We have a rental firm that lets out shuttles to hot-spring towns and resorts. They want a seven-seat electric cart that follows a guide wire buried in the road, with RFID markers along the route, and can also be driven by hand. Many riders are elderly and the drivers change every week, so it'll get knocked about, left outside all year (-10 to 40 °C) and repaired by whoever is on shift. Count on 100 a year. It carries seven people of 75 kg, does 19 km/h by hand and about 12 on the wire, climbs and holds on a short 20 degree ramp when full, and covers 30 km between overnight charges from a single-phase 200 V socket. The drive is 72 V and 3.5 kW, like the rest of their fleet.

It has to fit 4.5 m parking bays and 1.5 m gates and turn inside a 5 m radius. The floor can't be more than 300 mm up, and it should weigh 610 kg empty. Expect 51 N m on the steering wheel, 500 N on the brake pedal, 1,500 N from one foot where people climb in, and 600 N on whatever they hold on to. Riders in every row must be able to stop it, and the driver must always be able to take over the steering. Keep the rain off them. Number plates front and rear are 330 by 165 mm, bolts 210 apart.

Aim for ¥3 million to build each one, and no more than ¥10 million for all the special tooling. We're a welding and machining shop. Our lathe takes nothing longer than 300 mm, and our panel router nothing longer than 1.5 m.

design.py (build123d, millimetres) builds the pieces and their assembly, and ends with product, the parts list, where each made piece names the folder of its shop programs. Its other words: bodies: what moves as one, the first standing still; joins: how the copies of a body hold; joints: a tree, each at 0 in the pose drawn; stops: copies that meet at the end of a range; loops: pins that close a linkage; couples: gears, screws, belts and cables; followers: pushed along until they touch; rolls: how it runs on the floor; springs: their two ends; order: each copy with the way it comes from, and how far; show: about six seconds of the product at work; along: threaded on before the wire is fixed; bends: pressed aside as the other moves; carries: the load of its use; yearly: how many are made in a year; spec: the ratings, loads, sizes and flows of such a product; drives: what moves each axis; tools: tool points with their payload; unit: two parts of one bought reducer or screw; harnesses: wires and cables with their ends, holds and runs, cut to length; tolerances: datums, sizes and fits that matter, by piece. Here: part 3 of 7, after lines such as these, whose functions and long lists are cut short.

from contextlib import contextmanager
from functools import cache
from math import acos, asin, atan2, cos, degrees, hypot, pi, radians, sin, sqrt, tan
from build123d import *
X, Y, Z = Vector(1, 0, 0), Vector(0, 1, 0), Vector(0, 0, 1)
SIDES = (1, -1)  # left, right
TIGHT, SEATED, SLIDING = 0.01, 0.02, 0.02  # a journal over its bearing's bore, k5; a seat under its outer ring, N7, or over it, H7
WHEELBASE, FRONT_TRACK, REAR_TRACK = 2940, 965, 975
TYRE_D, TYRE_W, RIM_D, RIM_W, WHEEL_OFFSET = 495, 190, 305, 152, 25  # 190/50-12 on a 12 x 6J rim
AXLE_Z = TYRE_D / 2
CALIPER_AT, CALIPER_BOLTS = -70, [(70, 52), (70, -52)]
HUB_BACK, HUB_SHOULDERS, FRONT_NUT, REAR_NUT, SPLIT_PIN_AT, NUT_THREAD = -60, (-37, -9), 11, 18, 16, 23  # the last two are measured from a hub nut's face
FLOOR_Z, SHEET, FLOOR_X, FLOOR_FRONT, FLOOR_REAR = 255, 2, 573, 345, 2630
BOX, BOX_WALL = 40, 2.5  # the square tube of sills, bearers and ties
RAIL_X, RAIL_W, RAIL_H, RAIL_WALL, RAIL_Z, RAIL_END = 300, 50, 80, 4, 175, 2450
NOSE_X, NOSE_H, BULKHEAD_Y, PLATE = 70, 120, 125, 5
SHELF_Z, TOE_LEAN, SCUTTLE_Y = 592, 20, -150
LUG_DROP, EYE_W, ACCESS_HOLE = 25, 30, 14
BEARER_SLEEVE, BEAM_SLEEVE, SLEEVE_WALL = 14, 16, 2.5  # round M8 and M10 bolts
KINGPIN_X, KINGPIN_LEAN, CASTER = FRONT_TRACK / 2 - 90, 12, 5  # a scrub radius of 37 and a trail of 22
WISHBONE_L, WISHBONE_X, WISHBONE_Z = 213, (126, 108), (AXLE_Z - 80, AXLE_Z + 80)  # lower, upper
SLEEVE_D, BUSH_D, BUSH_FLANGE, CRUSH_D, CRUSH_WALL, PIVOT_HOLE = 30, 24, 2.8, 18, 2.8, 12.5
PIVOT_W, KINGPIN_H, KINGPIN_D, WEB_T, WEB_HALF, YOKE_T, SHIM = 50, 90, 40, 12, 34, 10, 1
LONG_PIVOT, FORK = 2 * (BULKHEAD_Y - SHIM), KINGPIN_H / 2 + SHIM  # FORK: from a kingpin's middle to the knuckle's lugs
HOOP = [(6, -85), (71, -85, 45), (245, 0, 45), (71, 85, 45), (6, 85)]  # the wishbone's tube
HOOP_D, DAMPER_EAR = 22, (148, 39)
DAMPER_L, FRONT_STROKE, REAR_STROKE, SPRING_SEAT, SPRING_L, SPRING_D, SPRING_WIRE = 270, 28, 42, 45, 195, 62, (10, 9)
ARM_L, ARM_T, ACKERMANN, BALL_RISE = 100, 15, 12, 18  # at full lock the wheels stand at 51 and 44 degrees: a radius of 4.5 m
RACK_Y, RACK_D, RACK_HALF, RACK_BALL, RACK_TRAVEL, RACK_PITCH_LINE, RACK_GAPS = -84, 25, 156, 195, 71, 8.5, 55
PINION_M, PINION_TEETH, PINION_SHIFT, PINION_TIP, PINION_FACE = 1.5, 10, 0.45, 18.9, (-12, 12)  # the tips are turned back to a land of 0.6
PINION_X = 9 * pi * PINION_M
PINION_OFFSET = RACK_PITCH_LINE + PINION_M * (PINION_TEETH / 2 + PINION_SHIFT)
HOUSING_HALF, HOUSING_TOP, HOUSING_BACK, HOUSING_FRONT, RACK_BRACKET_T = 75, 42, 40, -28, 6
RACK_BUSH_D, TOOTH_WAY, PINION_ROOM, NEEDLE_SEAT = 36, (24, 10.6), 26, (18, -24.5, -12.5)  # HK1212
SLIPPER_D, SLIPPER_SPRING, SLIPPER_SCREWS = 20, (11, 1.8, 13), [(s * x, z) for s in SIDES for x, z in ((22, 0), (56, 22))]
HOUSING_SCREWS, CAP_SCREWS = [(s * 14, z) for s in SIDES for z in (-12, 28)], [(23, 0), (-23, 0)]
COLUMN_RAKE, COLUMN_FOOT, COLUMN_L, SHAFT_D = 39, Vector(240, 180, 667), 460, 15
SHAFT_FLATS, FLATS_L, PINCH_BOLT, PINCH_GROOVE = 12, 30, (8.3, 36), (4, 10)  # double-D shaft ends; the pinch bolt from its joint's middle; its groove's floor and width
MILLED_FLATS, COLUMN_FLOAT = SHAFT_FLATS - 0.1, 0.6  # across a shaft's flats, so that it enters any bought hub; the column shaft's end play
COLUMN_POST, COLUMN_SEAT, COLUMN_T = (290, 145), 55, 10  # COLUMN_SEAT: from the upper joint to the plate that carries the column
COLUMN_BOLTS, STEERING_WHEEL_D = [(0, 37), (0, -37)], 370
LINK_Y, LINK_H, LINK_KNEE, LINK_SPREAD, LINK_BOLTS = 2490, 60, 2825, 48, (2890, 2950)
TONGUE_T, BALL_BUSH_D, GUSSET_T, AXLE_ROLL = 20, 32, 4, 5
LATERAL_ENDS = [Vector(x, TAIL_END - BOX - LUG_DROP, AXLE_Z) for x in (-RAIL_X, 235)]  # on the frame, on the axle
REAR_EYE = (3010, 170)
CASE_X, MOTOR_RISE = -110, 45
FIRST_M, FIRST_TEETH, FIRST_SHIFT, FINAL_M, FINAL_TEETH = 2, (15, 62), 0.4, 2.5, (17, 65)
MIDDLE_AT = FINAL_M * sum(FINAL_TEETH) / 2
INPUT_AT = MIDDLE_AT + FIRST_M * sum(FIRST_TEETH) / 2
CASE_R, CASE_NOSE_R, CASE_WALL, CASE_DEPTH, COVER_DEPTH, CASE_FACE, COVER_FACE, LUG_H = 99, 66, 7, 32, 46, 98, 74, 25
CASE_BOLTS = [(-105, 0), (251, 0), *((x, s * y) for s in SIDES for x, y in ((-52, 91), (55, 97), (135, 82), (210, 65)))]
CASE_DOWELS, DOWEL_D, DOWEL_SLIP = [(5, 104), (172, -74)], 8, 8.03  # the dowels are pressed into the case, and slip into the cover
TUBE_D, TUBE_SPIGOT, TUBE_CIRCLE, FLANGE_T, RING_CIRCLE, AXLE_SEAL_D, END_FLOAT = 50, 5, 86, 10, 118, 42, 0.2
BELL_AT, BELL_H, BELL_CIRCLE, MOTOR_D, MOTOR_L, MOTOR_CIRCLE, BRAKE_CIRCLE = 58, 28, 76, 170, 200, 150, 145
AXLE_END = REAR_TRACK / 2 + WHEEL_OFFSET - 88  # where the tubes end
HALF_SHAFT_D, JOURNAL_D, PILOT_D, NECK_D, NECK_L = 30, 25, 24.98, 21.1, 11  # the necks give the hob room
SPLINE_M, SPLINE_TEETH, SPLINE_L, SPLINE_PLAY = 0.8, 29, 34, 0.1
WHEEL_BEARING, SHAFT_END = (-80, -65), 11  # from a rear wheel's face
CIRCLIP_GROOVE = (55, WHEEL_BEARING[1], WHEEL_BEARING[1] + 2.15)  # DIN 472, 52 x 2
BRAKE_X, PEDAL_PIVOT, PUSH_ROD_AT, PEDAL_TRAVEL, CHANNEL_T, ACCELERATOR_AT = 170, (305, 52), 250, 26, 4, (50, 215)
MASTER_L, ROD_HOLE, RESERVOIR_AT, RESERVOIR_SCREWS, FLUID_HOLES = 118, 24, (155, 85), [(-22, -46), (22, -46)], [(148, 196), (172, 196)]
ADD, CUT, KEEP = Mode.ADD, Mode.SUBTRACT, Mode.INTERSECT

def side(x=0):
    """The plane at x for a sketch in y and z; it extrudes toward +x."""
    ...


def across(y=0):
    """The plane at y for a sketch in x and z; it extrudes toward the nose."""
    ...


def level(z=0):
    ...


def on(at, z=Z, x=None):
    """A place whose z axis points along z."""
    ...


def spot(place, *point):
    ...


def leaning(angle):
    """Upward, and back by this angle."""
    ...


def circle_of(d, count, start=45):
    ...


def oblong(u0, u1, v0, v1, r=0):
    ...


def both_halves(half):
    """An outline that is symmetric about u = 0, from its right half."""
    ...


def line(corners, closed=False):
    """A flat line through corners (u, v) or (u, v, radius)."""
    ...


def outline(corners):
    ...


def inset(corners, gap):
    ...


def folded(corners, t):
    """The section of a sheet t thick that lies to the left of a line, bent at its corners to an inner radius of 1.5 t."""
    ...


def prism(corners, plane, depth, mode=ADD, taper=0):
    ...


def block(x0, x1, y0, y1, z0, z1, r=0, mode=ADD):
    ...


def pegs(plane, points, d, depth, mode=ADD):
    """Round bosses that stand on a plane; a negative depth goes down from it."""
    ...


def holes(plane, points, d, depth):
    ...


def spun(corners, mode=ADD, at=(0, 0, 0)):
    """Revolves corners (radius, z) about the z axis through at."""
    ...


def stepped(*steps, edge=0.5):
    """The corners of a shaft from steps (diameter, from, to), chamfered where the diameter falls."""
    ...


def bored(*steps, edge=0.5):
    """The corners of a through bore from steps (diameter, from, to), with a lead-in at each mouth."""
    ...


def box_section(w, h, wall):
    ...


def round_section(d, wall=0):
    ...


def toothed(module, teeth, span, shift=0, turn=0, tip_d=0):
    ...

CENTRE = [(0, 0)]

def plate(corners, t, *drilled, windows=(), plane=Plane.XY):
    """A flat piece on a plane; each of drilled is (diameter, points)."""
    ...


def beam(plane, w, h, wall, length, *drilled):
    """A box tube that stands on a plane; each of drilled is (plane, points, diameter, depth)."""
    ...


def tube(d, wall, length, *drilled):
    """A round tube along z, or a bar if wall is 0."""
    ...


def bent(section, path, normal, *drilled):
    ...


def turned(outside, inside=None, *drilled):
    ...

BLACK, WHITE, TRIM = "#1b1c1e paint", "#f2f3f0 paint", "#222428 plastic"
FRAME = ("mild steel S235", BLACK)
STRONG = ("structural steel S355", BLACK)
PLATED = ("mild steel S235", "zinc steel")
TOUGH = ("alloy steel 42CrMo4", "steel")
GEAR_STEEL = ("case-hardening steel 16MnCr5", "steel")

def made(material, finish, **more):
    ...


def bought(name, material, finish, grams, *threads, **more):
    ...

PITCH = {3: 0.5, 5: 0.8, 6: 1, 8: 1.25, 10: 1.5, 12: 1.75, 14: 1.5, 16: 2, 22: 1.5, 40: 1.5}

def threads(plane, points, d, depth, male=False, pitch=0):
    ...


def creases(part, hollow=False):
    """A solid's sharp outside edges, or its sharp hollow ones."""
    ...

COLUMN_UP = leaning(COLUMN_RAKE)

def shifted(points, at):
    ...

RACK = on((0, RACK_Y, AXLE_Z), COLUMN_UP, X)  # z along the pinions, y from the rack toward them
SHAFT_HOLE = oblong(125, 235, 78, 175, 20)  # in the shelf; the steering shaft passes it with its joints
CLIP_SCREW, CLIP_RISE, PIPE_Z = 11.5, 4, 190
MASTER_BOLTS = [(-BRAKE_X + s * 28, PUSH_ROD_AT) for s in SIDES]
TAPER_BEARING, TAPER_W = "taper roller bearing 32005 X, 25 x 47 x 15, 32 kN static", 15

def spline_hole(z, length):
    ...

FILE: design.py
def flanged_bush():
    return turned(stepped((BUSH_D, -18, 0), (SLEEVE_D, 0, BUSH_FLANGE)), bored((CRUSH_D + 0.08, -18, BUSH_FLANGE)))


@bought("flanged pivot bush 18 x 24 x 21, polyurethane", "TPU", "#2c2c2c plastic", 7)
def make_pivot_bush():
    return flanged_bush()


@bought("flanged sintered bronze bush 18 x 24 x 21", "sintered bronze", "bronze", 34)
def make_kingpin_bush():
    return flanged_bush()


@made(*STRONG)
def make_wishbone_hoop():
    return bent(round_section(HOOP_D, 3), line(HOOP), Z, (across(150), [(0, 0), (WISHBONE_L, 0)], SLEEVE_D, 300))


RIB_Y = EYE_W / 2 + PLATE / 2


@made(*STRONG)
def make_damper_ear():
    """Lies on the lower hoop and on its outer sleeve."""
    (u, v), top = DAMPER_EAR, HOOP_D / 2
    return plate([(u - 22, top), (WISHBONE_L, top), (WISHBONE_L, 24, 5), (u + 14, v + 19, 18), (u - 22, v + 19, 18)], PLATE, (PIVOT_HOLE, [DAMPER_EAR]), (SLEEVE_D, [(WISHBONE_L, 0)]), plane=across(PLATE / 2))


@made(*STRONG)
def make_wishbone_gusset():
    """Ties the underside of a hoop to its outer sleeve."""
    end = WISHBONE_L - sqrt(SLEEVE_D**2 - HOOP_D**2) / 2
    return plate([(167, -42, 2), (end - 14, -21, 10), (end, -21), (end, 21), (end - 14, 21, 10), (167, 42, 2), (183, 0, 40)], 3, plane=level(-HOOP_D / 2 - 3))


UPRIGHT_LEAN = Rot(Y=-degrees(atan2(tan(radians(KINGPIN_LEAN)), cos(radians(CASTER)))))  # the kingpin's lean as seen from the nose
UPRIGHT_PIVOTS = [(p.X, p.Z) for p in (spot(UPRIGHT_LEAN.inverse(), x + WISHBONE_L - KINGPIN_X, 0, z - AXLE_Z) for x, z in zip(WISHBONE_X, WISHBONE_Z))]
YOKE_WEB = FRONT_TRACK / 2 + WHEEL_OFFSET + CALIPER_AT - KINGPIN_X
ARM_EYE = (ARM_L * sin(radians(ACKERMANN)), -ARM_L * cos(radians(ACKERMANN)))


@made(*FRAME)
def make_upright():
    """It leans in with the kingpin; the boss is welded on its web at the caster angle."""
    half, web, ((u0, w0), (u1, w1)) = PIVOT_W / 2 + PLATE, -KINGPIN_D / 2, UPRIGHT_PIVOTS
    with BuildPart() as p:
        prism(folded([(u0 - 25, -half), (web, -half), (web, half), (u0 - 25, half)], PLATE), level(w0 - 18), w1 - w0 + 36)
        prism([(0, w0 - 18), (0, w1 + 18), (u1 - 15, w1 + 18, 12), (u0 - 15, w0 - 18, 12)], across(half), 2 * half, KEEP)
        holes(across(half), UPRIGHT_PIVOTS, PIVOT_HOLE, 2 * half)
    return p.part


@made(*FRAME)
def make_kingpin_boss():
    return turned(stepped((KINGPIN_D, 0, KINGPIN_H - 6)), bored((BUSH_D, 0, KINGPIN_H - 6)))


@made(*STRONG)
def make_knuckle_web():
    """Its horn braces the steering arm."""
    shape = [(-WEB_HALF, -56, 4), (22, -56, 4), (WEB_HALF, -30, 10), (WEB_HALF, 70, 4), (-24, 70, 4), (-78, -12), (-78, -BALL_RISE), (-WEB_HALF, -BALL_RISE)]
    return plate(shape, WEB_T, (25.3, CENTRE), plane=side(-WEB_T / 2))


def knuckle_lug(under):
    """It lies square to the kingpin with its underside this far up it; the wedge left at the web takes the weld."""
    root = (YOKE_WEB - WEB_T + under * sin(radians(KINGPIN_LEAN))) / cos(radians(KINGPIN_LEAN))
    return plate([(-17, -14, 15), (12, -25), (root, -25), (root, 25), (12, 25), (-17, 14, 15)], YOKE_T, (PIVOT_HOLE, CENTRE), plane=level(under))


@made(*STRONG)
def make_knuckle_lug():
    return knuckle_lug(-FORK - YOKE_T)


@made(*STRONG)
def make_upper_knuckle_lug():
    return knuckle_lug(FORK)


@made(*TOUGH)
def make_spindle():
    """Fillet-welded to both faces of the web: 6 mm round its collar, 4 mm round its tail. Its end is M16."""
    collar, journal = HUB_SHOULDERS[0] - TAPER_W, HUB_SHOULDERS[1] + TAPER_W - 1
    steps = (25, CALIPER_AT - WEB_T - 5, CALIPER_AT), (35, CALIPER_AT, collar), (24.99, collar, journal), (16, journal, FRONT_NUT + NUT_THREAD)
    return turned(stepped(*steps), None, (side(-10), [(0, FRONT_NUT + SPLIT_PIN_AT)], 4, 20))


@made("structural steel S355", "zinc steel")
def make_spindle_washer():
    return tube(34, 8.8, FRONT_NUT - HUB_SHOULDERS[1] - TAPER_W)


HOSE_POST = across() * line([(YOKE_WEB + 4, 44), (YOKE_WEB + 4, 115, 16), (-28, 115)])


@made(*FRAME)
def make_hose_post():
    """Holds the brake hose over the kingpin, clear of the wheel."""
    return bent(round_section(8), HOSE_POST, Y)


@made(*STRONG)
def make_steering_arm():
    u, v = ARM_EYE
    return plate([(YOKE_WEB - 30, -WEB_HALF), (u - 15, v - 16, 14), (u + 15, v - 16, 14), (YOKE_WEB, -WEB_HALF)], ARM_T, (PIVOT_HOLE, [ARM_EYE]), plane=level(-ARM_T / 2))


def bushed_eye(z):
    pegs(across(11), [(0, z)], 26, 22)
    pegs(across(EYE_W / 2 - 0.2), [(0, z)], CRUSH_D, EYE_W - 0.4)
    holes(across(EYE_W / 2), [(0, z)], 12.1, EYE_W)


def ball_eye(z, d=BALL_BUSH_D, width=16):
    """The ring of a spherical bearing whose bolt lies along y."""
    pegs(across(width / 2), [(0, z)], d, width)
    holes(across(EYE_W / 2), [(0, z)], 20, EYE_W)
    add(Pos(Z=z) * Solid.make_sphere(12.54), mode=CUT)


def eye_ball():
    """The ball of such a bearing, with the collars that its fork clamps."""
    with BuildPart() as p:
        Sphere(12.5, rotation=(90, 0, 0))
        pegs(across(EYE_W / 2), CENTRE, 16, EYE_W)
        holes(across(EYE_W / 2), CENTRE, 12.1, EYE_W)
    return p.part


def damper_body(stroke, eye):
    """The eye is 36 over its corners at most, and passes the 38.4 bore of the spring's seats."""
    with BuildPart() as p:
        spun(stepped((15, 10, 26), (40, 26, 70), (38, 70, 170)))
        holes(level(95 - stroke), CENTRE, 30, 2 * stroke + 12)
        holes(level(100), CENTRE, 12.6, 70)
        eye(0)
    return p.part


def damper_rod(eye):
    top = SPRING_SEAT + SPRING_L
    with BuildPart() as p:
        spun(stepped((29.9, 95, 107), (12.5, 107, top - 5), (41, top - 5, top), (SPRING_D + 2, top, top + 4), (15, top + 4, DAMPER_L - 10)))
        eye(DAMPER_L)
    return p.part


FRONT_DAMPER, REAR_DAMPER = (f"coil-over damper, {DAMPER_L} between {eyes} eyes, stroke {2 * stroke}, with bump and rebound stops" for eyes, stroke in (("bushed", FRONT_STROKE), ("ball-jointed", REAR_STROKE)))


@bought(FRONT_DAMPER, "steel", BLACK, 750, threads(level(26), CENTRE, 40, 44, male=True))
def make_front_damper_body():
    return damper_body(FRONT_STROKE, bushed_eye)


@bought(FRONT_DAMPER, "steel", "chrome", 400)
def make_front_damper_rod():
    return damper_rod(bushed_eye)


@bought(REAR_DAMPER, "steel", BLACK, 750, threads(level(26), CENTRE, 40, 44, male=True))
def make_rear_damper_body():
    return damper_body(REAR_STROKE, ball_eye)


@bought(REAR_DAMPER, "steel", "chrome", 400)
def make_rear_damper_rod():
    return damper_rod(ball_eye)


@bought(REAR_DAMPER, "steel", "steel", 45)
def make_rear_damper_ball():
    return eye_ball()


@bought("slotted round nut KM8, M40 x 1.5", "steel", "zinc steel", 90, threads(level(), CENTRE, 40, -9))
def make_spring_seat():
    with BuildPart() as p:
        pegs(level(), CENTRE, 58, -9)
        holes(level(), CENTRE, 40, -9)
        with PolarLocations(29, 4):
            Box(5, 6, 20, mode=CUT)
    return p.part


@made("spring steel", BLACK)
def make_front_spring():
    return tube(SPRING_D, SPRING_WIRE[0], SPRING_L)


@made("spring steel", BLACK)
def make_rear_spring():
    return tube(SPRING_D, SPRING_WIRE[1], SPRING_L)


# ---------------------------------------------------------------- steering; the driver turns one pinion, the actuator the other

PINIONS = [(s * PINION_X, PINION_OFFSET) for s in SIDES]
PINION_L = 112  # from the rack to the middle of the lower universal joint
LOWER_JOINT = spot(RACK, *PINIONS[0], PINION_L)
SHAFT_UP = (COLUMN_FOOT - LOWER_JOINT).normalized()
SHAFT_L = (COLUMN_FOOT - LOWER_JOINT).length
YOKE_FLOOR = 22  # from a joint's middle to the end of the shaft in its yoke
GROOVE_AT = PINCH_BOLT[1] - YOKE_FLOOR
SLIPPERS = [(x, 0) for x, _ in PINIONS]


def flatted(end, way, grooved=True):
    """Mills two flats on a shaft's end that points this way along z, and across one the groove for a pinch bolt."""
    floor, width = PINCH_GROOVE
    for s in SIDES:
        block(s * MILLED_FLATS / 2, s * SHAFT_D, -SHAFT_D, SHAFT_D, end - way * FLATS_L, end, mode=CUT)
    if grooved:
        block(floor, SHAFT_D, -SHAFT_D, SHAFT_D, end - way * GROOVE_AT - width / 2, end - way * GROOVE_AT + width / 2, mode=CUT)


def flatted_bore(end, way, depth):
    """The room for such an end in a hub."""
    with BuildPart() as room:
        pegs(level(end), CENTRE, SHAFT_D + 0.04, -way * depth)
        for s in SIDES:
            block(s * (SHAFT_FLATS / 2 + 0.02), s * SHAFT_D, -SHAFT_D, SHAFT_D, end - way * (FLATS_L - 0.5), end, mode=CUT)
    return room.part


@made("aluminium 6061-T6", "aluminium")
def make_rack_housing():
    needle, floor, mouth = NEEDLE_SEAT
    with BuildPart() as p:
        block(-HOUSING_HALF, HOUSING_HALF, HOUSING_FRONT, HOUSING_BACK, floor - 3.5, HOUSING_TOP)
        holes(side(-HOUSING_HALF), CENTRE, 27, 2 * HOUSING_HALF)
        for s in SIDES:
            holes(side(s * HOUSING_HALF), CENTRE, RACK_BUSH_D, -s * 16)
        holes(level(HOUSING_TOP), PINIONS, 32 - SEATED, -9)  # 6002 bearing
        holes(level(HOUSING_TOP), PINIONS, PINION_ROOM, mouth - HOUSING_TOP)
        holes(level(mouth), PINIONS, needle - SEATED, floor - mouth)
        holes(level(HOUSING_TOP), [hole for at in PINIONS for hole in shifted(CAP_SCREWS, at)], 6, -16)
        holes(across(HOUSING_BACK), HOUSING_SCREWS, 8, 20)
        holes(across(HOUSING_FRONT), SLIPPERS, SLIPPER_D, -21)
        holes(across(HOUSING_FRONT), SLIPPER_SCREWS, 6, -12.5)
    return p.part


@made("phosphor bronze", "bronze")
def make_rack_bush():
    """It bears on the rack's plain back and flanks; the teeth pass clear through the way toward +x."""
    top, (width, reach) = RACK_HALF - RACK_TRAVEL - HOUSING_HALF, TOOTH_WAY
    with BuildPart() as p:
        add(turned(stepped((RACK_BUSH_D + 0.08, -15, 0), (42, 0, top)), bored((RACK_D + 0.15, -15, top))))
        block(0, reach, -width / 2, width / 2, -15, top, mode=CUT)
    return p.part


@made("acetal (POM)", "white plastic")
def make_rack_slipper():
    """The sprung yoke that holds the rack in mesh with a pinion and takes up the wear; z runs in from the housing's front."""
    outside, _, length = SLIPPER_SPRING
    return turned(stepped((SLIPPER_D - 0.1, 0.2, 19)), None, (side(-15), [(0, -HOUSING_FRONT)], RACK_D, 30), (level(), CENTRE, outside + 1, length))


@made("spring steel", "steel")
def make_slipper_spring():
    return tube(*SLIPPER_SPRING)


@made(*PLATED)
def make_slipper_cover():
    return plate(oblong(-66, 66, -14, 31, 6), 3, (6.6, SLIPPER_SCREWS))


@bought("drawn cup needle bearing HK1212, 12 x 18 x 12, 7.3 kN static", "bearing steel", "steel", 9)
def make_needle_bearing():
    outside, floor, mouth = NEEDLE_SEAT
    return tube(outside, 2.98, mouth - floor)


@made(*TOUGH)
def make_rack():
    pitch, flank, crest, root = pi * PINION_M, tan(radians(20)), RACK_PITCH_LINE + PINION_M, RACK_PITCH_LINE - 1.25 * PINION_M
    gap = both_halves([(pitch / 4 + 0.05 + (y - RACK_PITCH_LINE) * flank, y) for y in (root, crest + 0.5)])
    with BuildPart() as p:
        pegs(side(-RACK_HALF), CENTRE, RACK_D, 2 * RACK_HALF)
        block(-RACK_HALF, RACK_HALF, crest, RACK_D, -RACK_D, RACK_D, mode=CUT)
        extrude([Pos((k - RACK_GAPS // 2) * pitch, 0, -RACK_D) * outline(gap) for k in range(RACK_GAPS)], 2 * RACK_D, mode=CUT)
        for s in SIDES:
            holes(side(s * RACK_HALF), CENTRE, 12, -s * 17)
    return p.part


@made(*GEAR_STEEL)
def make_steering_pinion():
    with BuildPart() as p:
        spun(stepped((12, -24, 28), (SHAFT_D + TIGHT, 28, PINION_L - YOKE_FLOOR)))
        pegs(level(26), CENTRE, PINION_TIP, HOUSING_TOP - 35)
        toothed(PINION_M, PINION_TEETH, PINION_FACE, PINION_SHIFT, turn=-90, tip_d=PINION_TIP)
        flatted(PINION_L - YOKE_FLOOR, 1)
    return p.part


@made(*PLATED)
def make_pinion_cap():
    return plate(oblong(-32, 32, -20, 20, 12), 3, (26, CENTRE), (6.6, CAP_SCREWS))


STEERING_MOTOR = "steering actuator: reversible worm gear motor 12 V 160 W, 18:1, with a clutch that opens without current, hollow double-D output, driver, angle sensor, torque sensor and enable inputs, CAN"
ACTUATOR_H, SENSOR_H = 26, 14


@bought("steering torque sensor, magnetoelastic, contactless, for a hardened 15 mm shaft, two channels, 5 V, with lead", "PBT-GF30", TRIM, 60)
def make_torque_sensor():
    """Reads the driver's torque in the shaft of the pinion that the column turns."""
    return plate(oblong(-32, 32, -20, 20, 12), SENSOR_H, (SHAFT_D + 1, CENTRE), (6.6, CAP_SCREWS))


@bought(STEERING_MOTOR, "aluminium", "#8d9094 paint", 2900)
def make_steering_motor():
    with BuildPart() as p:
        pegs(level(), CENTRE, 76, ACTUATOR_H)
        block(22, 46, -24, 45, 6, 44, 6)
        pegs(across(45), [(28, 32)], 58, -95)
        holes(level(), CENTRE, 28.2, 50)
        holes(level(), CAP_SCREWS, 6.6, ACTUATOR_H)
        holes(level(ACTUATOR_H), CAP_SCREWS, 13, 30)
    return p.part


@bought(STEERING_MOTOR, "steel", "steel", 140)
def make_steering_motor_output():
    with BuildPart() as p:
        spun(stepped((28, 1, 42)))
        add(flatted_bore(PINION_L - YOKE_FLOOR - HOUSING_TOP, 1, 50), mode=CUT)
    return p.part


UNIVERSAL = "steering universal joint, slit double-D bores 15 x 12 for M8 pinch bolts, needle bearings, 35 degrees"


@bought(UNIVERSAL, "steel", "blackened steel", 140, threads(across(1), [PINCH_BOLT], 8, -13))
def make_joint_yoke():
    with BuildPart() as p:
        pegs(level(YOKE_FLOOR - 3), CENTRE, 28, 30)
        prism([(-8, -8, 7.5), (8, -8, 7.5), (8, 26), (-8, 26)], side(-20), 40)
        block(-15, 15, -10, 10, -10, YOKE_FLOOR - 3, mode=CUT)
        block(0, 16, -12, 12, PINCH_BOLT[1] - 8, PINCH_BOLT[1] + 8)
        add(flatted_bore(YOKE_FLOOR, -1, 30), mode=CUT)
        block(0, 16, -1, 1, 27, 50, mode=CUT)
        holes(side(-20), CENTRE, 8.06, 40)
        holes(across(), [PINCH_BOLT], 8, -15)
        holes(across(), [PINCH_BOLT], 8.5, 15)
        holes(across(-12), [PINCH_BOLT], 14, 5)
    return p.part


@bought(UNIVERSAL, "steel", "steel", 40)
def make_joint_cross():
    with BuildPart() as p:
        Box(13, 13, 13)
        for plane in (side(), across()):
            pegs(plane.offset(-20), CENTRE, 8, 40)
            pegs(plane.offset(-14.9), CENTRE, 11, 29.8)
    return p.part


def flatted_shaft(length, grooved):
    with BuildPart() as p:
        pegs(level(), CENTRE, SHAFT_D, length)
        flatted(0, -1)
        flatted(length, 1, grooved)
    return p.part


@made("alloy steel 42CrMo4", "zinc steel")
def make_steering_shaft():
    return flatted_shaft(SHAFT_L - 2 * YOKE_FLOOR, True)


@made(*TOUGH)
def make_column_shaft():
    """A screw in its end holds the steering wheel on the flats."""
    with BuildPart() as p:
        add(flatted_shaft(COLUMN_L - YOKE_FLOOR, False))
        holes(level(COLUMN_L - YOKE_FLOOR), CENTRE, 8, -20)
    return p.part


COLUMN_TUBE = (53, COLUMN_L - 40)


@made(*FRAME)
def make_column_tube():
    return tube(35, 2.5, COLUMN_TUBE[1] - COLUMN_TUBE[0])


@made("acetal (POM)", TRIM)
def make_column_bush():
    """The joint's yoke below and the wheel's hub above keep the two in the tube."""
    flange = 4 - COLUMN_FLOAT / 2
    return turned(stepped((30.08, -20, 0), (35, 0, flange)), bored((SHAFT_D + 0.3, -20, flange)))


@made(*STRONG)
def make_column_plate():
    return plate([(-28, 28, 20), (40, 28, 20), (75, -55, 10), (75, -120, 5), (25, -120, 5), (-28, -20, 20)], COLUMN_T, (35.4, CENTRE))


@made(*FRAME)
def make_column_post():
    with BuildPart() as p:
        extrude(level(SHELF_Z + COLUMN_T) * box_section(BOX, BOX, BOX_WALL), 250)
        split(bisect_by=Plane(COLUMN_FOOT + COLUMN_UP * COLUMN_SEAT - Vector(COLUMN_POST), X, COLUMN_UP), keep=Keep.BOTTOM)
    return p.part


@made(*STRONG)
def make_column_base():
    return plate(oblong(-25, 25, -53, 53, 5), COLUMN_T, (11, COLUMN_BOLTS))


@made(*FRAME)
def make_column_bearer():
    end = 76  # behind the post, at the toe board's fold
    return beam(across(end), BOX, BOX, BOX_WALL, COLUMN_POST[1] + end - SCUTTLE_Y - BOX / 2, (level(-25), COLUMN_BOLTS, BEAM_SLEEVE, 50))


@bought("steering wheel 370 mm, urethane on steel, double-D bore 15 x 12", "steel", TRIM, 1500)
def make_steering_wheel():
    r = STEERING_WHEEL_D / 2 - 15
    with BuildPart() as p:
        with Locations((0, 0, 48)):
            Torus(r, 15)
        spun([(0, -36), (14, -36), (14, -12), (42, 20), (0, 20)])
        prism(both_halves([(72, -55, 18), (55, 70, 18)]), level(18), 28, taper=10)
        for turn in (10, 90, 170):
            prism([(30, 20), (r, 42), (r, 54), (30, 36)], Plane(Rot(Z=turn) * across(16).location), 32)
        add(flatted_bore(0, 1, 36), mode=CUT)
        holes(level(), CENTRE, 8.5, 10)
        holes(level(10), CENTRE, 14, 40)
    return p.part


RACK_END = Vector(RACK_BALL, RACK_Y, AXLE_Z)
ARM_BALL = Vector(KINGPIN_X + ARM_EYE[0], ARM_EYE[1], AXLE_Z)
TIE_L = (ARM_BALL - RACK_END).length
INNER_TIE, OUTER_TIE = "inner tie rod with axial ball joint, M12", "tie rod end, ball joint with boot, M12"


@bought(INNER_TIE, "steel", "blackened steel", 190, threads(level(RACK_HALF - RACK_BALL), CENTRE, 12, -14, male=True))
def make_tie_rod_socket():
    back = RACK_HALF - RACK_BALL
    with BuildPart() as p:
        spun(stepped((12, back - 14, back), (30, back, 4)))
        Sphere(11.04, mode=CUT)
    return p.part


@bought(INNER_TIE, "steel", "blackened steel", 210, threads(level(TIE_L - 75), CENTRE, 12, 45, male=True))
def make_tie_rod():
    with BuildPart() as p:
        Sphere(11)
        spun(stepped((10, 0, 22), (14, 22, TIE_L - 75), (12, TIE_L - 75, TIE_L - 30)))
    return p.part


@bought(OUTER_TIE, "steel", "blackened steel", 140, threads(side(-52), CENTRE, 12, 28))
def make_tie_rod_end():
    with BuildPart() as p:
        spun([(0, -5), (15, -5), (15, 14, 6), (0, 14)])
        pegs(side(-52), CENTRE, 19, 40)
        Sphere(11.04, mode=CUT)
        holes(side(-52), CENTRE, 12, 28)
    return p.part


@bought(OUTER_TIE, "steel", "steel", 70, threads(level(2 - BALL_RISE - ARM_T), CENTRE, 12, -19, male=True))
def make_ball_stud():
    with BuildPart() as p:
        Sphere(11)
        spun(stepped((12, -BALL_RISE - ARM_T - 17, -BALL_RISE), (19, -BALL_RISE, 3 - BALL_RISE), (11, 3 - BALL_RISE, 0)))
    return p.part


@bought("steering rack bellows 42 / 14, 100 to 260 long, with clips", "rubber EPDM", "black rubber", 95)
def make_rack_bellows():
    """Clipped to the rack's bush and to the tie rod's shank; its folds hold 330 of wall, and span 225 at full lock."""
    length = RACK_BALL - HOUSING_HALF + 58
    wall = [(20.8, 1), (20.8, 13), *((31 if k % 2 else 20, 13 + 5.5 * k) for k in range(1, 27)), (6.7, length - 11), (6.7, length)]
    return turned(wall + [(r + 1.5, z) for r, z in wall[::-1]])


@made("rubber CR", "black rubber")
def make_shaft_gaiter():
    """Shuts the shelf round the steering shaft; slit to go on."""
    at = COLUMN_FOOT + SHAFT_UP * ((SHELF_Z + 1 - COLUMN_FOOT.Z) / SHAFT_UP.Z)
    along_shaft = Plane((at.X, at.Y, 0), (SHAFT_UP.X, SHAFT_UP.Y, 0), Z)
    with BuildPart() as p:
        prism(inset(SHAFT_HOLE, -10), level(), 2)
        prism(oblong(-10.7, 10.7, -7.8, 7.8, 7.5), along_shaft, 2, CUT)
        prism(oblong(0, 100, -0.3, 0.3), along_shaft, 2, CUT)
    return p.part


# ---------------------------------------------------------------- pedals, drawn on the toe board

PEDAL_PAD, PEDAL_HOOK, PEDAL_ANCHOR = (75, 150), (190, 111), (280, 97)
SPRING_HOOK = 6.6
SPRING_LINE = Vector(0, *PEDAL_ANCHOR) - Vector(0, *PEDAL_HOOK)
RETURN_SPRING_L = SPRING_LINE.length - SPRING_HOOK - 3


@made(*FRAME)
def make_pedal_lug():
    (u, v), (anchor, top) = PEDAL_PIVOT, PEDAL_ANCHOR
    return plate([(u - 20, 0), (u + 20, 0), (u + 14, v + 8, 12), (anchor + 10, top + 12, 10), (anchor - 12, top + 12, 10)], PLATE, (8.3, [PEDAL_PIVOT]), (5, [PEDAL_ANCHOR]), plane=side(-PLATE / 2))


@made(*STRONG)
def make_pedal_channel():
    """Stiffens the toe board from outside; it is plug-welded to it under the lugs."""
    with BuildPart() as p:
        prism(folded([(50, -SHEET - 28), (50, -SHEET), (-50, -SHEET), (-50, -SHEET - 28)], CHANNEL_T), across(345), 300)
        holes(level(-SHEET), [(0, PUSH_ROD_AT)], ROD_HOLE, -CHANNEL_T)
        holes(level(-SHEET), shifted(MASTER_BOLTS, (BRAKE_X, 0)), 6.6, -CHANNEL_T)
        holes(level(-SHEET), [(0, PEDAL_PIVOT[0] + s * 10) for s in SIDES], 12, -CHANNEL_T)
    return p.part


@made("alloy steel 42CrMo4", "zinc steel")
def make_pedal_sleeve():
    return tube(12, 1.8, 9)


@made(*STRONG)
def make_brake_pedal():
    """Its tail rests on the toe board; the return spring holds it there."""
    (u, v), (pad, top) = PEDAL_PIVOT, PEDAL_PAD
    ear = [(PEDAL_HOOK[0] + du, PEDAL_HOOK[1] + dv, r) for du, dv, r in ((6, -18, 5), (6, 9, 2), (-8, 9, 5), (-14, -8, 5))]
    shape = [(u + 24, 0), (u + 34, 0), (u + 16, v + 16, 12), *ear, (pad + 22, top - 12, 8), (pad + 20, top), (pad - 20, top), (pad - 14, top - 22, 8), (222, v - 15, 50), (u + 10, v - 15, 6)]
    return plate(shape, 8, (12.2, [PEDAL_PIVOT]), (5, [PEDAL_HOOK]), plane=side(-4))


@made("spring steel", "zinc steel")
def make_return_spring():
    return tube(8.6, 1.2, RETURN_SPRING_L)


@made(*FRAME)
def make_pedal_plate():
    return plate(oblong(-50, 50, -32, 32, 10), 4)


@made("rubber", "black rubber")
def make_pedal_rubber():
    return plate(oblong(-50, 50, -32, 32, 10), 3, windows=[oblong(-38, 38, v - 2.5, v + 2.5, 2) for v in (-18, -6, 6, 18)])


# The pedal's 29 mm of stroke give 8.2 cm3; the four calipers close their play with 3, and 500 N on the pad give 74 bar.
MASTER = "tandem brake master cylinder 19 mm, two circuits, for a remote reservoir, with return springs, adjustable push rod and stop-lamp switch"
MASTER_INLETS, MASTER_OUTLETS = (-42, -86), (-68, -108)  # rear circuit, front circuit
PUSH_ROD_TIP = PEDAL_PIVOT[1] - 15 + CHANNEL_T
MASTER_STROKE = (PEDAL_PIVOT[0] - PUSH_ROD_AT) * tan(radians(PEDAL_TRAVEL)) + 19 / cos(radians(PEDAL_TRAVEL)) - 19


@bought(MASTER, "aluminium", "aluminium", 600, threads(level(-SHEET), [(28, 0), (-28, 0)], 6, -10))
def make_master_cylinder():
    with BuildPart() as p:
        block(-38, 38, -17, 17, -SHEET - 10, -SHEET, 12)
        pegs(level(-SHEET), CENTRE, 32, -MASTER_L)
        pegs(across(), [(0, z) for z in MASTER_INLETS], 16, -19)
        pegs(across(), [(0, z) for z in MASTER_OUTLETS], 16, 19)
        holes(level(-SHEET), CENTRE, 8.1, -10)
        holes(level(-10), CENTRE, 19.1, -30 - MASTER_STROKE)
        holes(level(-SHEET), [(28, 0), (-28, 0)], 6, -10)
    return p.part


@bought(MASTER, "steel", "steel", 90)
def make_master_piston():
    with BuildPart() as p:
        spun(stepped((19, -40, -10), (8, -10, PUSH_ROD_TIP - 3.5)))
        with Locations((0, 0, PUSH_ROD_TIP - 4)):
            Sphere(3.99)
    return p.part


RESERVOIR_OUTLETS = [(x, 30, 92) for x in (-12, 12)]


@bought("remote brake fluid reservoir, two chambers, translucent, with vented cap and stand", "PP", "#e9e4d0 plastic", 220)
def make_fluid_reservoir():
    with BuildPart() as p:
        block(-32, 32, -56, -30, 0, 3, 4)
        block(-32, 32, -34, -30, 0, 125)
        block(-35, 35, -31, 30, 82, 142, 10)
        spun(stepped((36, 142, 148), (44, 148, 162), edge=2))
        holes(level(), RESERVOIR_SCREWS, 5.5, 3)
    return p.part


UNION_HALF, UNION_RISE = 16, 7


def pipe_block(reach):
    """Its ports lie at its ends along y, and a tee's third toward -x."""
    with BuildPart() as p:
        block(-reach, 6.5, -UNION_HALF, UNION_HALF, 0, 2 * UNION_RISE)
        block(0, CLIP_SCREW + 7, -7, 7, 0, 4, 3)
        holes(level(), [(CLIP_SCREW, 0)], 5.5, 4)
    return p.part


@bought("brake pipe to hose union M10 x 1, with lug", "brass", "brass", 40)
def make_brake_union():
    return pipe_block(6.5)


@bought("brake pipe tee M10 x 1, with lug", "brass", "brass", 65)
def make_brake_tee():
    return pipe_block(UNION_HALF)


@bought("P-clip 5 mm, rubber-lined steel, M5", "steel", "zinc steel", 4.8)
def make_pipe_clip():
    with BuildPart() as p:
        pegs(across(6), [(0, CLIP_RISE)], 2 * CLIP_RISE, 12)
        block(0, CLIP_SCREW + 6, -6, 6, 0, 1.6)
        holes(across(6), [(0, CLIP_RISE)], 4.8, 12)
        holes(level(), [(CLIP_SCREW, 0)], 5.3, 2)
    return p.part


ACCELERATOR = "accelerator pedal module with return spring, Hall sensor 5 V"


@bought(ACCELERATOR, "PA6-GF30", TRIM, 220)
def make_accelerator_base():
    with BuildPart() as p:
        block(-42, 42, -25, 25, 0, 5, 8)
        block(-20, 20, -22, 22, 5, 50, 4)
        block(-8.1, 8.1, -30, 30, 5, 60, mode=CUT)
        pegs(side(-10), [(0, 32)], 8, 20)
        holes(level(), [(32, 0), (-32, 0)], 6.6, 5)
    return p.part


@bought(ACCELERATOR, "PA6-GF30", TRIM, 140)
def make_accelerator_pedal():
    with BuildPart() as p:
        prism([(22, 5), (14, 44, 10), (-60, 62), (-170, 92), (-172, 82), (-60, 44), (-22, 9.95), (0, 18)], side(-8), 16)
        prism([(-70, 64), (-180, 94), (-178.5, 100), (-68.5, 70)], side(-24), 48)
        holes(side(-10), [(0, 32)], 8.1, 20)
    return p.part


# ---------------------------------------------------------------- rear axle; z runs along the axle from the case's joint, x toward the motor

AXLE = on((CASE_X, WHEELBASE, AXLE_Z), X, leaning(MOTOR_RISE - 90))
SHAFTS = [(MIDDLE_AT, 0), (INPUT_AT, 0)]
SIDE_GEARS = (34, 14)  # where the left and the right half-shaft end
WHEEL_FACE = REAR_TRACK / 2 + WHEEL_OFFSET
MOTOR_AT = BELL_AT + BELL_H
BREATHER_AT, OIL_PLUGS, OIL_BOSS = (150, 42), [(-56, -56), (-56, 56)], 64  # all on the cover, away from the motor: the drain lowest, the filler at the oil's level

def case_outline(gap):
    big, small = CASE_R - gap, CASE_NOSE_R - gap
    c = (big - small) / INPUT_AT
    s = sqrt(1 - c * c)
    with BuildSketch() as sketch:
        with BuildLine():
            nose = ThreePointArc((INPUT_AT + small * c, -small * s), (INPUT_AT + small, 0), (INPUT_AT + small * c, small * s))
            heel = ThreePointArc((big * c, big * s), (-big, 0), (big * c, -big * s))
            Line(nose @ 1, heel @ 0)
            Line(heel @ 1, nose @ 0)
        make_face()
    return sketch.face()


def case_room(motor_side):
    """The inside of a half of the gear case; it runs on past the joint as the core's print."""
    depth = CASE_DEPTH if motor_side else COVER_DEPTH
    with BuildPart() as p:
        extrude(Pos(Z=-25) * case_outline(CASE_WALL - 25 * tan(radians(2))), depth + 25, taper=2)
        fillet(p.faces().sort_by(Axis.Z)[-1].edges(), 4)
        if motor_side:
            spun([(0, depth - 1), (75, depth - 1), (52, 70, 4), (0, 70)])
    return p.part


def case_outside(motor_side, stock=0):
    """A half of the gear case, solid, with this much stock on its machined faces. The cover is drawn turned over."""
    depth, face, hand = (CASE_DEPTH, CASE_FACE, 1) if motor_side else (COVER_DEPTH, COVER_FACE, -1)
    roof, draft = depth + CASE_WALL, tan(radians(2))

    def boss(at, r, base, top):
        spun([(0, base), (r + (top - base) * draft, base), (r, top), (0, top)], at=(*at, 0))

    with BuildPart() as p:
        extrude(Pos(Z=-3) * case_outline(-3 * draft), roof + 3, taper=2)
        fillet(p.faces().sort_by(Axis.Z)[-1].edges(), 10)
        spun([(0, depth), (83, depth), (56, face), (55.8, face + 3), (0, face + 3)])
        boss(SHAFTS[0], 34, depth, depth + 22)
        boss(SHAFTS[1], *((48, depth, BELL_AT + 3) if motor_side else (31, depth, depth + 22)))
        fillet(creases(p.part, hollow=True), 2.5)
        for at in () if motor_side else OIL_PLUGS:
            boss(at, 12, depth - 2, OIL_BOSS)
        for x, y in CASE_BOLTS + CASE_DOWELS:
            outward = Vector(x - min(max(x - 16, 0), INPUT_AT), hand * y, 0)
            prism(oblong(-24, 11, -11, 11, 10), Plane((x, hand * y, -3), outward, Z), LUG_H + 6, taper=2)
        block(-150, 300, -150, 150, -stock, face + stock, mode=KEEP)
        if motor_side:
            holes(level(BELL_AT + stock), SHAFTS[1:], 100, 10)
    return p.part


def axle_way(face):
    """From a half's outer face inward: the axle tube's spigot, the seat of the half-shaft's seal, and room for the bearing's inner ring."""
    holes(level(face), CENTRE, TUBE_D + 0.2, -TUBE_SPIGOT - 0.5)
    spun(bored((AXLE_SEAL_D, face - 15, face - TUBE_SPIGOT - 0.5), edge=0.3), CUT)
    holes(level(face - 15), CENTRE, TUBE_D, 2)


@made("aluminium A356", "aluminium")
def make_gear_case():
    with BuildPart() as p:
        add(case_outside(True))
        add(case_room(True), mode=CUT)
        holes(level(CASE_DEPTH), SHAFTS, 47 + SLIDING, 14)  # NJ204 and 6204 bearings
        holes(level(CASE_DEPTH), SHAFTS[:1], 35, 15)
        holes(level(CASE_DEPTH), SHAFTS[1:], 35, 30)  # shaft seal
        holes(level(60), CENTRE, 62 + SLIDING, 24)  # 6007 bearing
        axle_way(CASE_FACE)
        holes(level(), CASE_BOLTS, 6, 18)
        holes(level(), CASE_BOLTS, 6 - PITCH[6], LUG_H + 3)
        holes(level(), CASE_DOWELS, DOWEL_D, 12)
        holes(level(CASE_FACE), circle_of(TUBE_CIRCLE, 4), 10, -20)
        holes(level(BELL_AT), shifted(circle_of(BELL_CIRCLE, 4), SHAFTS[1]), 8, -15)
    return p.part


@made("aluminium A356", "aluminium")
def make_gear_cover():
    with BuildPart() as p:
        add(case_outside(False))
        add(case_room(False), mode=CUT)
        holes(level(COVER_DEPTH), SHAFTS, 47 + SLIDING, 14 + END_FLOAT)
        holes(level(COVER_DEPTH), SHAFTS, 35, 15)
        holes(level(COVER_DEPTH), CENTRE, 62 + SLIDING, 14 + END_FLOAT)
        axle_way(COVER_FACE)
        holes(level(COVER_DEPTH), [BREATHER_AT], 8, CASE_WALL)
        holes(level(COVER_DEPTH - 1), OIL_PLUGS, 14, 30)
        holes(level(), CASE_BOLTS, 6.6, LUG_H)
        holes(level(LUG_H), CASE_BOLTS, 11, 40)
        holes(level(), [(x, -y) for x, y in CASE_DOWELS], DOWEL_SLIP, 12)
        holes(level(COVER_FACE), circle_of(TUBE_CIRCLE, 4), 10, -20)
    return p.part


@bought("gearbox breather M8", "brass", "brass", 12, threads(level(), CENTRE, 8, -6, male=True))
def make_breather():
    with BuildPart() as p:
        spun(stepped((8, -6, 5), (11, 5, 14)))
        prism(circle_of(14, 6, 0), level(), 5)
    return p.part


@bought("taper screw plug DIN 906 M14 x 1.5", "steel", "zinc steel", 9, threads(level(), CENTRE, 14, -10, male=True))
def make_oil_plug():
    with BuildPart() as p:
        spun(stepped((14, -10, 0)))
        hexagon(7, -5, 5, CUT)
    return p.part


GEAR_BORE, GEAR_SEAT = 25, 25.04
KEY_W, KEY_H, KEY_L, KEY_SINK, KEYWAY_TO = 8, 7, 20, 4, GEAR_BORE / 2 + 3.3  # DIN 6885
FIRST_STAGE, INPUT_FACE, MIDDLE_FACE = (-42, -20), (-44, -18), (-16, 16)


def key_slot():
    """The seat for the key in the middle shaft, open toward +x."""
    with BuildSketch(side(GEAR_BORE / 2 - KEY_SINK), mode=Mode.PRIVATE) as slot:
        with Locations((0, sum(FIRST_STAGE) / 2 - 1)):
            SlotOverall(KEY_L, KEY_W, rotation=90)
    return slot.sketch


@bought("parallel key 8 x 7 x 20, DIN 6885 A", "steel C45", "steel", 8)
def make_parallel_key():
    with BuildPart() as p:
        extrude(key_slot(), KEY_H)
    return p.part


TANG, TANG_FROM, INPUT_END = 14, MOTOR_AT, MOTOR_AT + 22  # two flats drive the input shaft


@made(*GEAR_STEEL)
def make_input_shaft():
    with BuildPart() as p:
        spun(stepped((20 + TIGHT, -COVER_DEPTH - 14, -COVER_DEPTH), (26, -COVER_DEPTH, CASE_DEPTH), (20 + TIGHT, CASE_DEPTH, INPUT_END)))
        toothed(FIRST_M, FIRST_TEETH[0], INPUT_FACE, FIRST_SHIFT)
        for s in SIDES:
            block(s * TANG / 2, s * 15, -15, 15, TANG_FROM, INPUT_END, mode=CUT)
    return p.part


@made(*GEAR_STEEL)
def make_middle_shaft():
    with BuildPart() as p:
        spun(stepped((20 + TIGHT, -COVER_DEPTH - 14, -COVER_DEPTH), (GEAR_SEAT, -COVER_DEPTH, FIRST_STAGE[1]), (34, FIRST_STAGE[1], 0), (27, 0, CASE_DEPTH), (20 + TIGHT, CASE_DEPTH, CASE_DEPTH + 14)))
        toothed(FINAL_M, FINAL_TEETH[0], MIDDLE_FACE)
        extrude(key_slot(), KEY_H, mode=CUT)
    return p.part


@made(*GEAR_STEEL)
def make_middle_gear():
    """Shrunk onto its shaft; the key is a safeguard."""
    with BuildPart() as p:
        toothed(FIRST_M, FIRST_TEETH[1], FIRST_STAGE, -FIRST_SHIFT)
        spun(bored((GEAR_BORE, *FIRST_STAGE)), CUT)
        block(0, KEYWAY_TO, -KEY_W / 2, KEY_W / 2, *FIRST_STAGE, mode=CUT)
    return p.part


@made(*GEAR_STEEL)
def make_final_gear():
    with BuildPart() as p:
        toothed(FINAL_M, FINAL_TEETH[1], (-14, 14))
        spun(bored((96, -14, 14)), CUT)
        holes(level(-14), circle_of(RING_CIRCLE, 6, 0), 8, 28)
    return p.part


DIFFERENTIAL = "bevel differential gearbox, planetary, 1200 N m, side gears splined 29 x 0.8"


@bought(DIFFERENTIAL, "ductile iron", "cast iron", 3400)
def make_differential():
    with BuildPart() as p:
        spun(stepped((35, -COVER_DEPTH - 14, -COVER_DEPTH), (42, -COVER_DEPTH, -42), (56, -42, -14), (95.96, -14, 14), (136, 14, 24), (92, 24, 62), (42, 62, 70), (35, 70, 84)))
        holes(level(-70), CENTRE, 32, 160)
        holes(level(-36), CENTRE, 40.1, 104)
        holes(level(14), circle_of(RING_CIRCLE, 6, 0), 8.5, 10)
    return p.part


def side_gear(length):
    with BuildPart() as p:
        spun(stepped((40, -9.9, length - 0.1)))
        spline_hole(0, SPLINE_L)
        holes(level(SPLINE_L), CENTRE, JOURNAL_D + 0.2, length)
    return p.part


@bought(DIFFERENTIAL, "steel", "steel", 300)
def make_left_side_gear():
    return side_gear(68 - SIDE_GEARS[0])


@bought(DIFFERENTIAL, "steel", "steel", 380)
def make_right_side_gear():
    return side_gear(36 + SIDE_GEARS[1])


HALF_SHAFT_L = [WHEEL_FACE + SHAFT_END - s * (CASE_X + at) for s, at in zip(SIDES, SIDE_GEARS)]
TUBE_L = [AXLE_END - s * CASE_X - face + TUBE_SPIGOT for s, face in zip(SIDES, (CASE_FACE, COVER_FACE))]
INNER_COLLAR, OUTER_COLLAR = (100, 115), (-225, WHEEL_BEARING[0])  # the outer weld lies 150 from the wheel's bearing, where the bending has fallen off
INNER_SPLINE, OUTER_SPLINE = (0, SPLINE_L), (SHAFT_END - SPLINE_L, SHAFT_END)
INNER_NECK, OUTER_NECK = (NECK_D, SPLINE_L, SPLINE_L + NECK_L), (NECK_D, OUTER_SPLINE[0] - NECK_L, OUTER_SPLINE[0])


def stub(spline, *steps):
    toothed(SPLINE_M, SPLINE_TEETH, spline)
    for d, z0, z1 in steps:
        pegs(level(z0), CENTRE, d, z1 - z0)


@made(*TOUGH)
def make_inner_stub():
    """A half-shaft is a bar between two stubs, butt-welded right through, hardened, straightened and ground as one, as the lathe takes nothing so long"""
    with BuildPart() as p:
        stub(INNER_SPLINE, INNER_NECK, (JOURNAL_D, INNER_NECK[2], INNER_COLLAR[0]), (HALF_SHAFT_D, *INNER_COLLAR))
    return p.part


@made(*TOUGH)
def make_outer_stub():
    with BuildPart() as p:
        stub(OUTER_SPLINE, OUTER_NECK, (PILOT_D, WHEEL_BEARING[1], OUTER_NECK[1]), (JOURNAL_D + TIGHT, *WHEEL_BEARING), (HALF_SHAFT_D, *OUTER_COLLAR))
        spun(stepped((16, SHAFT_END - 1, REAR_NUT + NUT_THREAD)))  # M16
        holes(side(-10), [(0, REAR_NUT + SPLIT_PIN_AT)], 4, 20)
    return p.part


def shaft_bar(half_shaft_l):
    return tube(HALF_SHAFT_D, 0, half_shaft_l - INNER_COLLAR[1] - SHAFT_END + OUTER_COLLAR[0])


@made(*TOUGH)
def make_long_half_shaft():
    return shaft_bar(HALF_SHAFT_L[0])


@made(*TOUGH)
def make_short_half_shaft():
    return shaft_bar(HALF_SHAFT_L[1])


@made("structural steel S355", "zinc steel")
def make_hub_washer():
    return tube(42, 12.8, REAR_NUT - 12)


@made(*STRONG)
def make_long_axle_tube():
    return tube(TUBE_D, 5, TUBE_L[0])


@made(*STRONG)
def make_short_axle_tube():
    return tube(TUBE_D, 5, TUBE_L[1])


@made(*STRONG)
def make_tube_flange():
    return tube(112, (112 - TUBE_D - 0.4) / 2, FLANGE_T, (level(), circle_of(TUBE_CIRCLE, 4), 11, FLANGE_T))


@made(*STRONG)
def make_bearing_housing():
    """The seat of its 6205 bearing is bored after welding."""
    (seat, end), root = WHEEL_BEARING, AXLE_END - WHEEL_FACE
    face = end + 7
    return turned(stepped((39.8, root - 8, root), (64, root, face)), bored((33, root - 8, seat - 2), (45, seat - 2, seat), (52 - SEATED, seat, end), CIRCLIP_GROOVE, (52 - SEATED, CIRCLIP_GROOVE[2], face)))


@made(*STRONG)
def make_axle_cheek():
    shape = [(LINK_BOLTS[0] - 22, 148, 10), (REAR_EYE[0] + 22, 148, 16), (REAR_EYE[0] + 22, 186, 14), (WHEELBASE + 38, 197, 15), (WHEELBASE + 38, AXLE_Z + 38, 34), (WHEELBASE - 36, AXLE_Z + 38, 34), (LINK_BOLTS[0] - 22, 195, 20)]
    return plate(shape, PLATE, (TUBE_D + 0.4, [(WHEELBASE, AXLE_Z)]), (PIVOT_HOLE, [REAR_EYE] + [(y, RAIL_Z) for y in LINK_BOLTS]), plane=side(-PLATE / 2))


# The two links meet in one ball bush on the frame, about which the axle rises and rolls; the lateral rod keeps it in line.
LINK_WAY = Vector(sin(radians(LINK_SPREAD)), cos(radians(LINK_SPREAD)))


def on_link(x):
    """The point at x on the middle of a link's slanting part."""
    return x, LINK_KNEE - (RAIL_X - abs(x)) / tan(radians(LINK_SPREAD))


LINK_PATH = line([on_link(TONGUE_T / 2 + EYE_W / 2 * LINK_WAY.Y), (RAIL_X, LINK_KNEE, 90), (RAIL_X, LINK_BOLTS[1] + 22)])
TEE_Y = 2632


@made(*STRONG)
def make_trailing_link():
    return bent(box_section(LINK_H, EYE_W, 3), LINK_PATH, Z, (side(RAIL_X - 20), [(y, 0) for y in LINK_BOLTS], CRUSH_D, 40))


@made(*STRONG)
def make_pivot_tongue():
    half = LINK_H / 2
    return plate([(-26, -26, 24), (60, -half), (150, -half), (150, half), (60, half), (-26, 26, 24)], TONGUE_T, (BALL_BUSH_D - SEATED, CENTRE), plane=level(-TONGUE_T / 2))


@made(*STRONG)
def make_link_gusset():
    """One above and one below tie the links to the tongue."""
    return plate(both_halves([(30, 2572, 5), (128, 2660, 5), (110, 2672, 5)]), GUSSET_T, (5, [(0, TEE_Y + CLIP_SCREW)]), windows=[oblong(-6, 6, 2582, 2608, 5)])


BALL_BUSH = "suspension ball bush, sealed, press-in, 12 x 32 x 30, 45 kN static"


@bought(BALL_BUSH, "steel", "zinc steel", 65)
def make_ball_bush_shell():
    with BuildPart() as p:
        ball_eye(0, width=TONGUE_T)
    return p.part


@bought(BALL_BUSH, "steel", "steel", 45)
def make_ball_bush_ball():
    return eye_ball()


@made(*FRAME)
def make_link_sleeve():
    return tube(CRUSH_D, CRUSH_WALL, EYE_W)


LATERAL, ROD_END_L, ROD_END_OUT = LATERAL_ENDS[1] - LATERAL_ENDS[0], 54, 34
ROD_END = "rod end M12, male, sealed, with collars 30 wide"


@made(*PLATED)
def make_lateral_rod():
    length = LATERAL.length - 2 * ROD_END_OUT
    return tube(20, 0, length, (level(), CENTRE, 12, 28), (level(length), CENTRE, 12, -28))


@bought(ROD_END, "steel", "zinc steel", 85, threads(level(22), CENTRE, 12, ROD_END_L - 22, male=True))
def make_rod_end():
    with BuildPart() as p:
        spun(stepped((12, 10, ROD_END_L)))
        ball_eye(0)
    return p.part


@bought(ROD_END, "steel", "steel", 45)
def make_rod_end_ball():
    return eye_ball()


@made(*STRONG)
def make_lateral_arm():
    """Reaches back from the long axle tube to the lateral rod."""
    reach = LATERAL_ENDS[1].Y - LUG_DROP - WHEELBASE
    return beam(across(reach), BOX, BOX, BOX_WALL, reach - 17, (side(-25), CENTRE, TUBE_D, 50))


@made("aluminium 6061-T6", "aluminium")
def make_motor_bell():
    return turned(stepped((34.97, -3, 0), (MOTOR_D - 2, 0, BELL_H)), bored((26, -3, 10), (120, 10, BELL_H)), (level(), circle_of(BELL_CIRCLE, 4), 8.5, 10), (level(BELL_H), circle_of(MOTOR_CIRCLE, 4), 8, -20))


MOTOR = "DC traction motor 72 V 3.5 kW, separately excited, 3250 rpm, 70 N m peak, with encoder bearing and temperature sensor"
MOTOR_STUDS = [(0, 110), (0, 165)]  # on the terminal pad: across, along


@bought(MOTOR, "steel", "#3a3d42 paint", 17000, threads(level(MOTOR_L), circle_of(BRAKE_CIRCLE, 3, 0), 8, -14), threads(side(92), MOTOR_STUDS, 8, 16, male=True))
def make_motor():
    with BuildPart() as p:
        spun(stepped((119.95, -4, 0), (MOTOR_D, 0, 25), (MOTOR_D - 4, 25, MOTOR_L - 35), (MOTOR_D, MOTOR_L - 35, MOTOR_L), edge=1))
        prism(oblong(-20, 20, 35, 190, 8), side(70), 22)
        pegs(side(92), MOTOR_STUDS, 8, 16)
        holes(level(-4), CENTRE, 30.1, MOTOR_L + 4)
        holes(level(20), CENTRE, 101, MOTOR_L - 40)
        holes(level(), circle_of(MOTOR_CIRCLE, 4), 8.5, 15)
        holes(level(15), circle_of(MOTOR_CIRCLE + 4, 4), 20, MOTOR_L)
        holes(level(MOTOR_L), circle_of(BRAKE_CIRCLE, 3, 0), 8, -14)
    return p.part


@bought(MOTOR, "steel", "copper", 9000)
def make_motor_armature():
    with BuildPart() as socket:
        pegs(level(), CENTRE, 20.05, INPUT_END - MOTOR_AT + 2)
        block(-TANG / 2 - 0.03, TANG / 2 + 0.03, -15, 15, 0, 50, mode=KEEP)
    with BuildPart() as p:
        spun(stepped((30, 1, 20.1), (100, 20.1, MOTOR_L - 20.1), (30, MOTOR_L - 20.1, MOTOR_L + 30)))
        add(socket.part, mode=CUT)
        block(12, 20, -15, 15, MOTOR_L + 2, MOTOR_L + 30, mode=CUT)  # flat for the brake's hub
    return p.part


# It holds the laden cart on 20 degrees, within the differential's rating.
PARKING_BRAKE = "spring-applied parking brake 75 N m, 24 V 50 W, bore 30, 165 x 66, with latching hand release"


@bought(PARKING_BRAKE, "steel", "zinc steel", 5600)
def make_parking_brake():
    """The hand release, for towing, is reached from below; drawn at rest"""
    with BuildPart() as p:
        spun(stepped((165, 0, 66), edge=2))
        lever = Plane.XY.rotated((0, 0, 15)).offset(40)
        prism(folded([(-84, -10), (-84, 88), (84, 88), (84, -10)], 4), lever, 16)
        pegs(Plane(lever.location * side(-85).location), [(0, 8)], 12, 170)
        pegs(Plane(lever.location * across(90).location), [(0, 8)], 12, -22)
        holes(level(), CENTRE, 46, 66)
        holes(level(8), CENTRE, 126, 10.6)
        holes(level(), circle_of(BRAKE_CIRCLE, 3, 0), 8.5, 66)
        holes(level(58), circle_of(BRAKE_CIRCLE, 3, 0), 15, 8)
    return p.part


@bought(PARKING_BRAKE, "steel", "steel", 700)
def make_parking_brake_rotor():
    with BuildPart() as p:
        spun(stepped((45, 2, 8.3), (124, 8.3, 18.3), (45, 18.3, 30)))
        holes(level(), CENTRE, 30, 40)
        block(12, 18, -10, 10, 2, 30)
    return p.part


# ---------------------------------------------------------------- electrics


def finned(x0, x1, y0, y1, z, height):
    for x in range(x0, x1 + 1, 14):
        block(x - 2, x + 2, y0, y1, z, z + height)
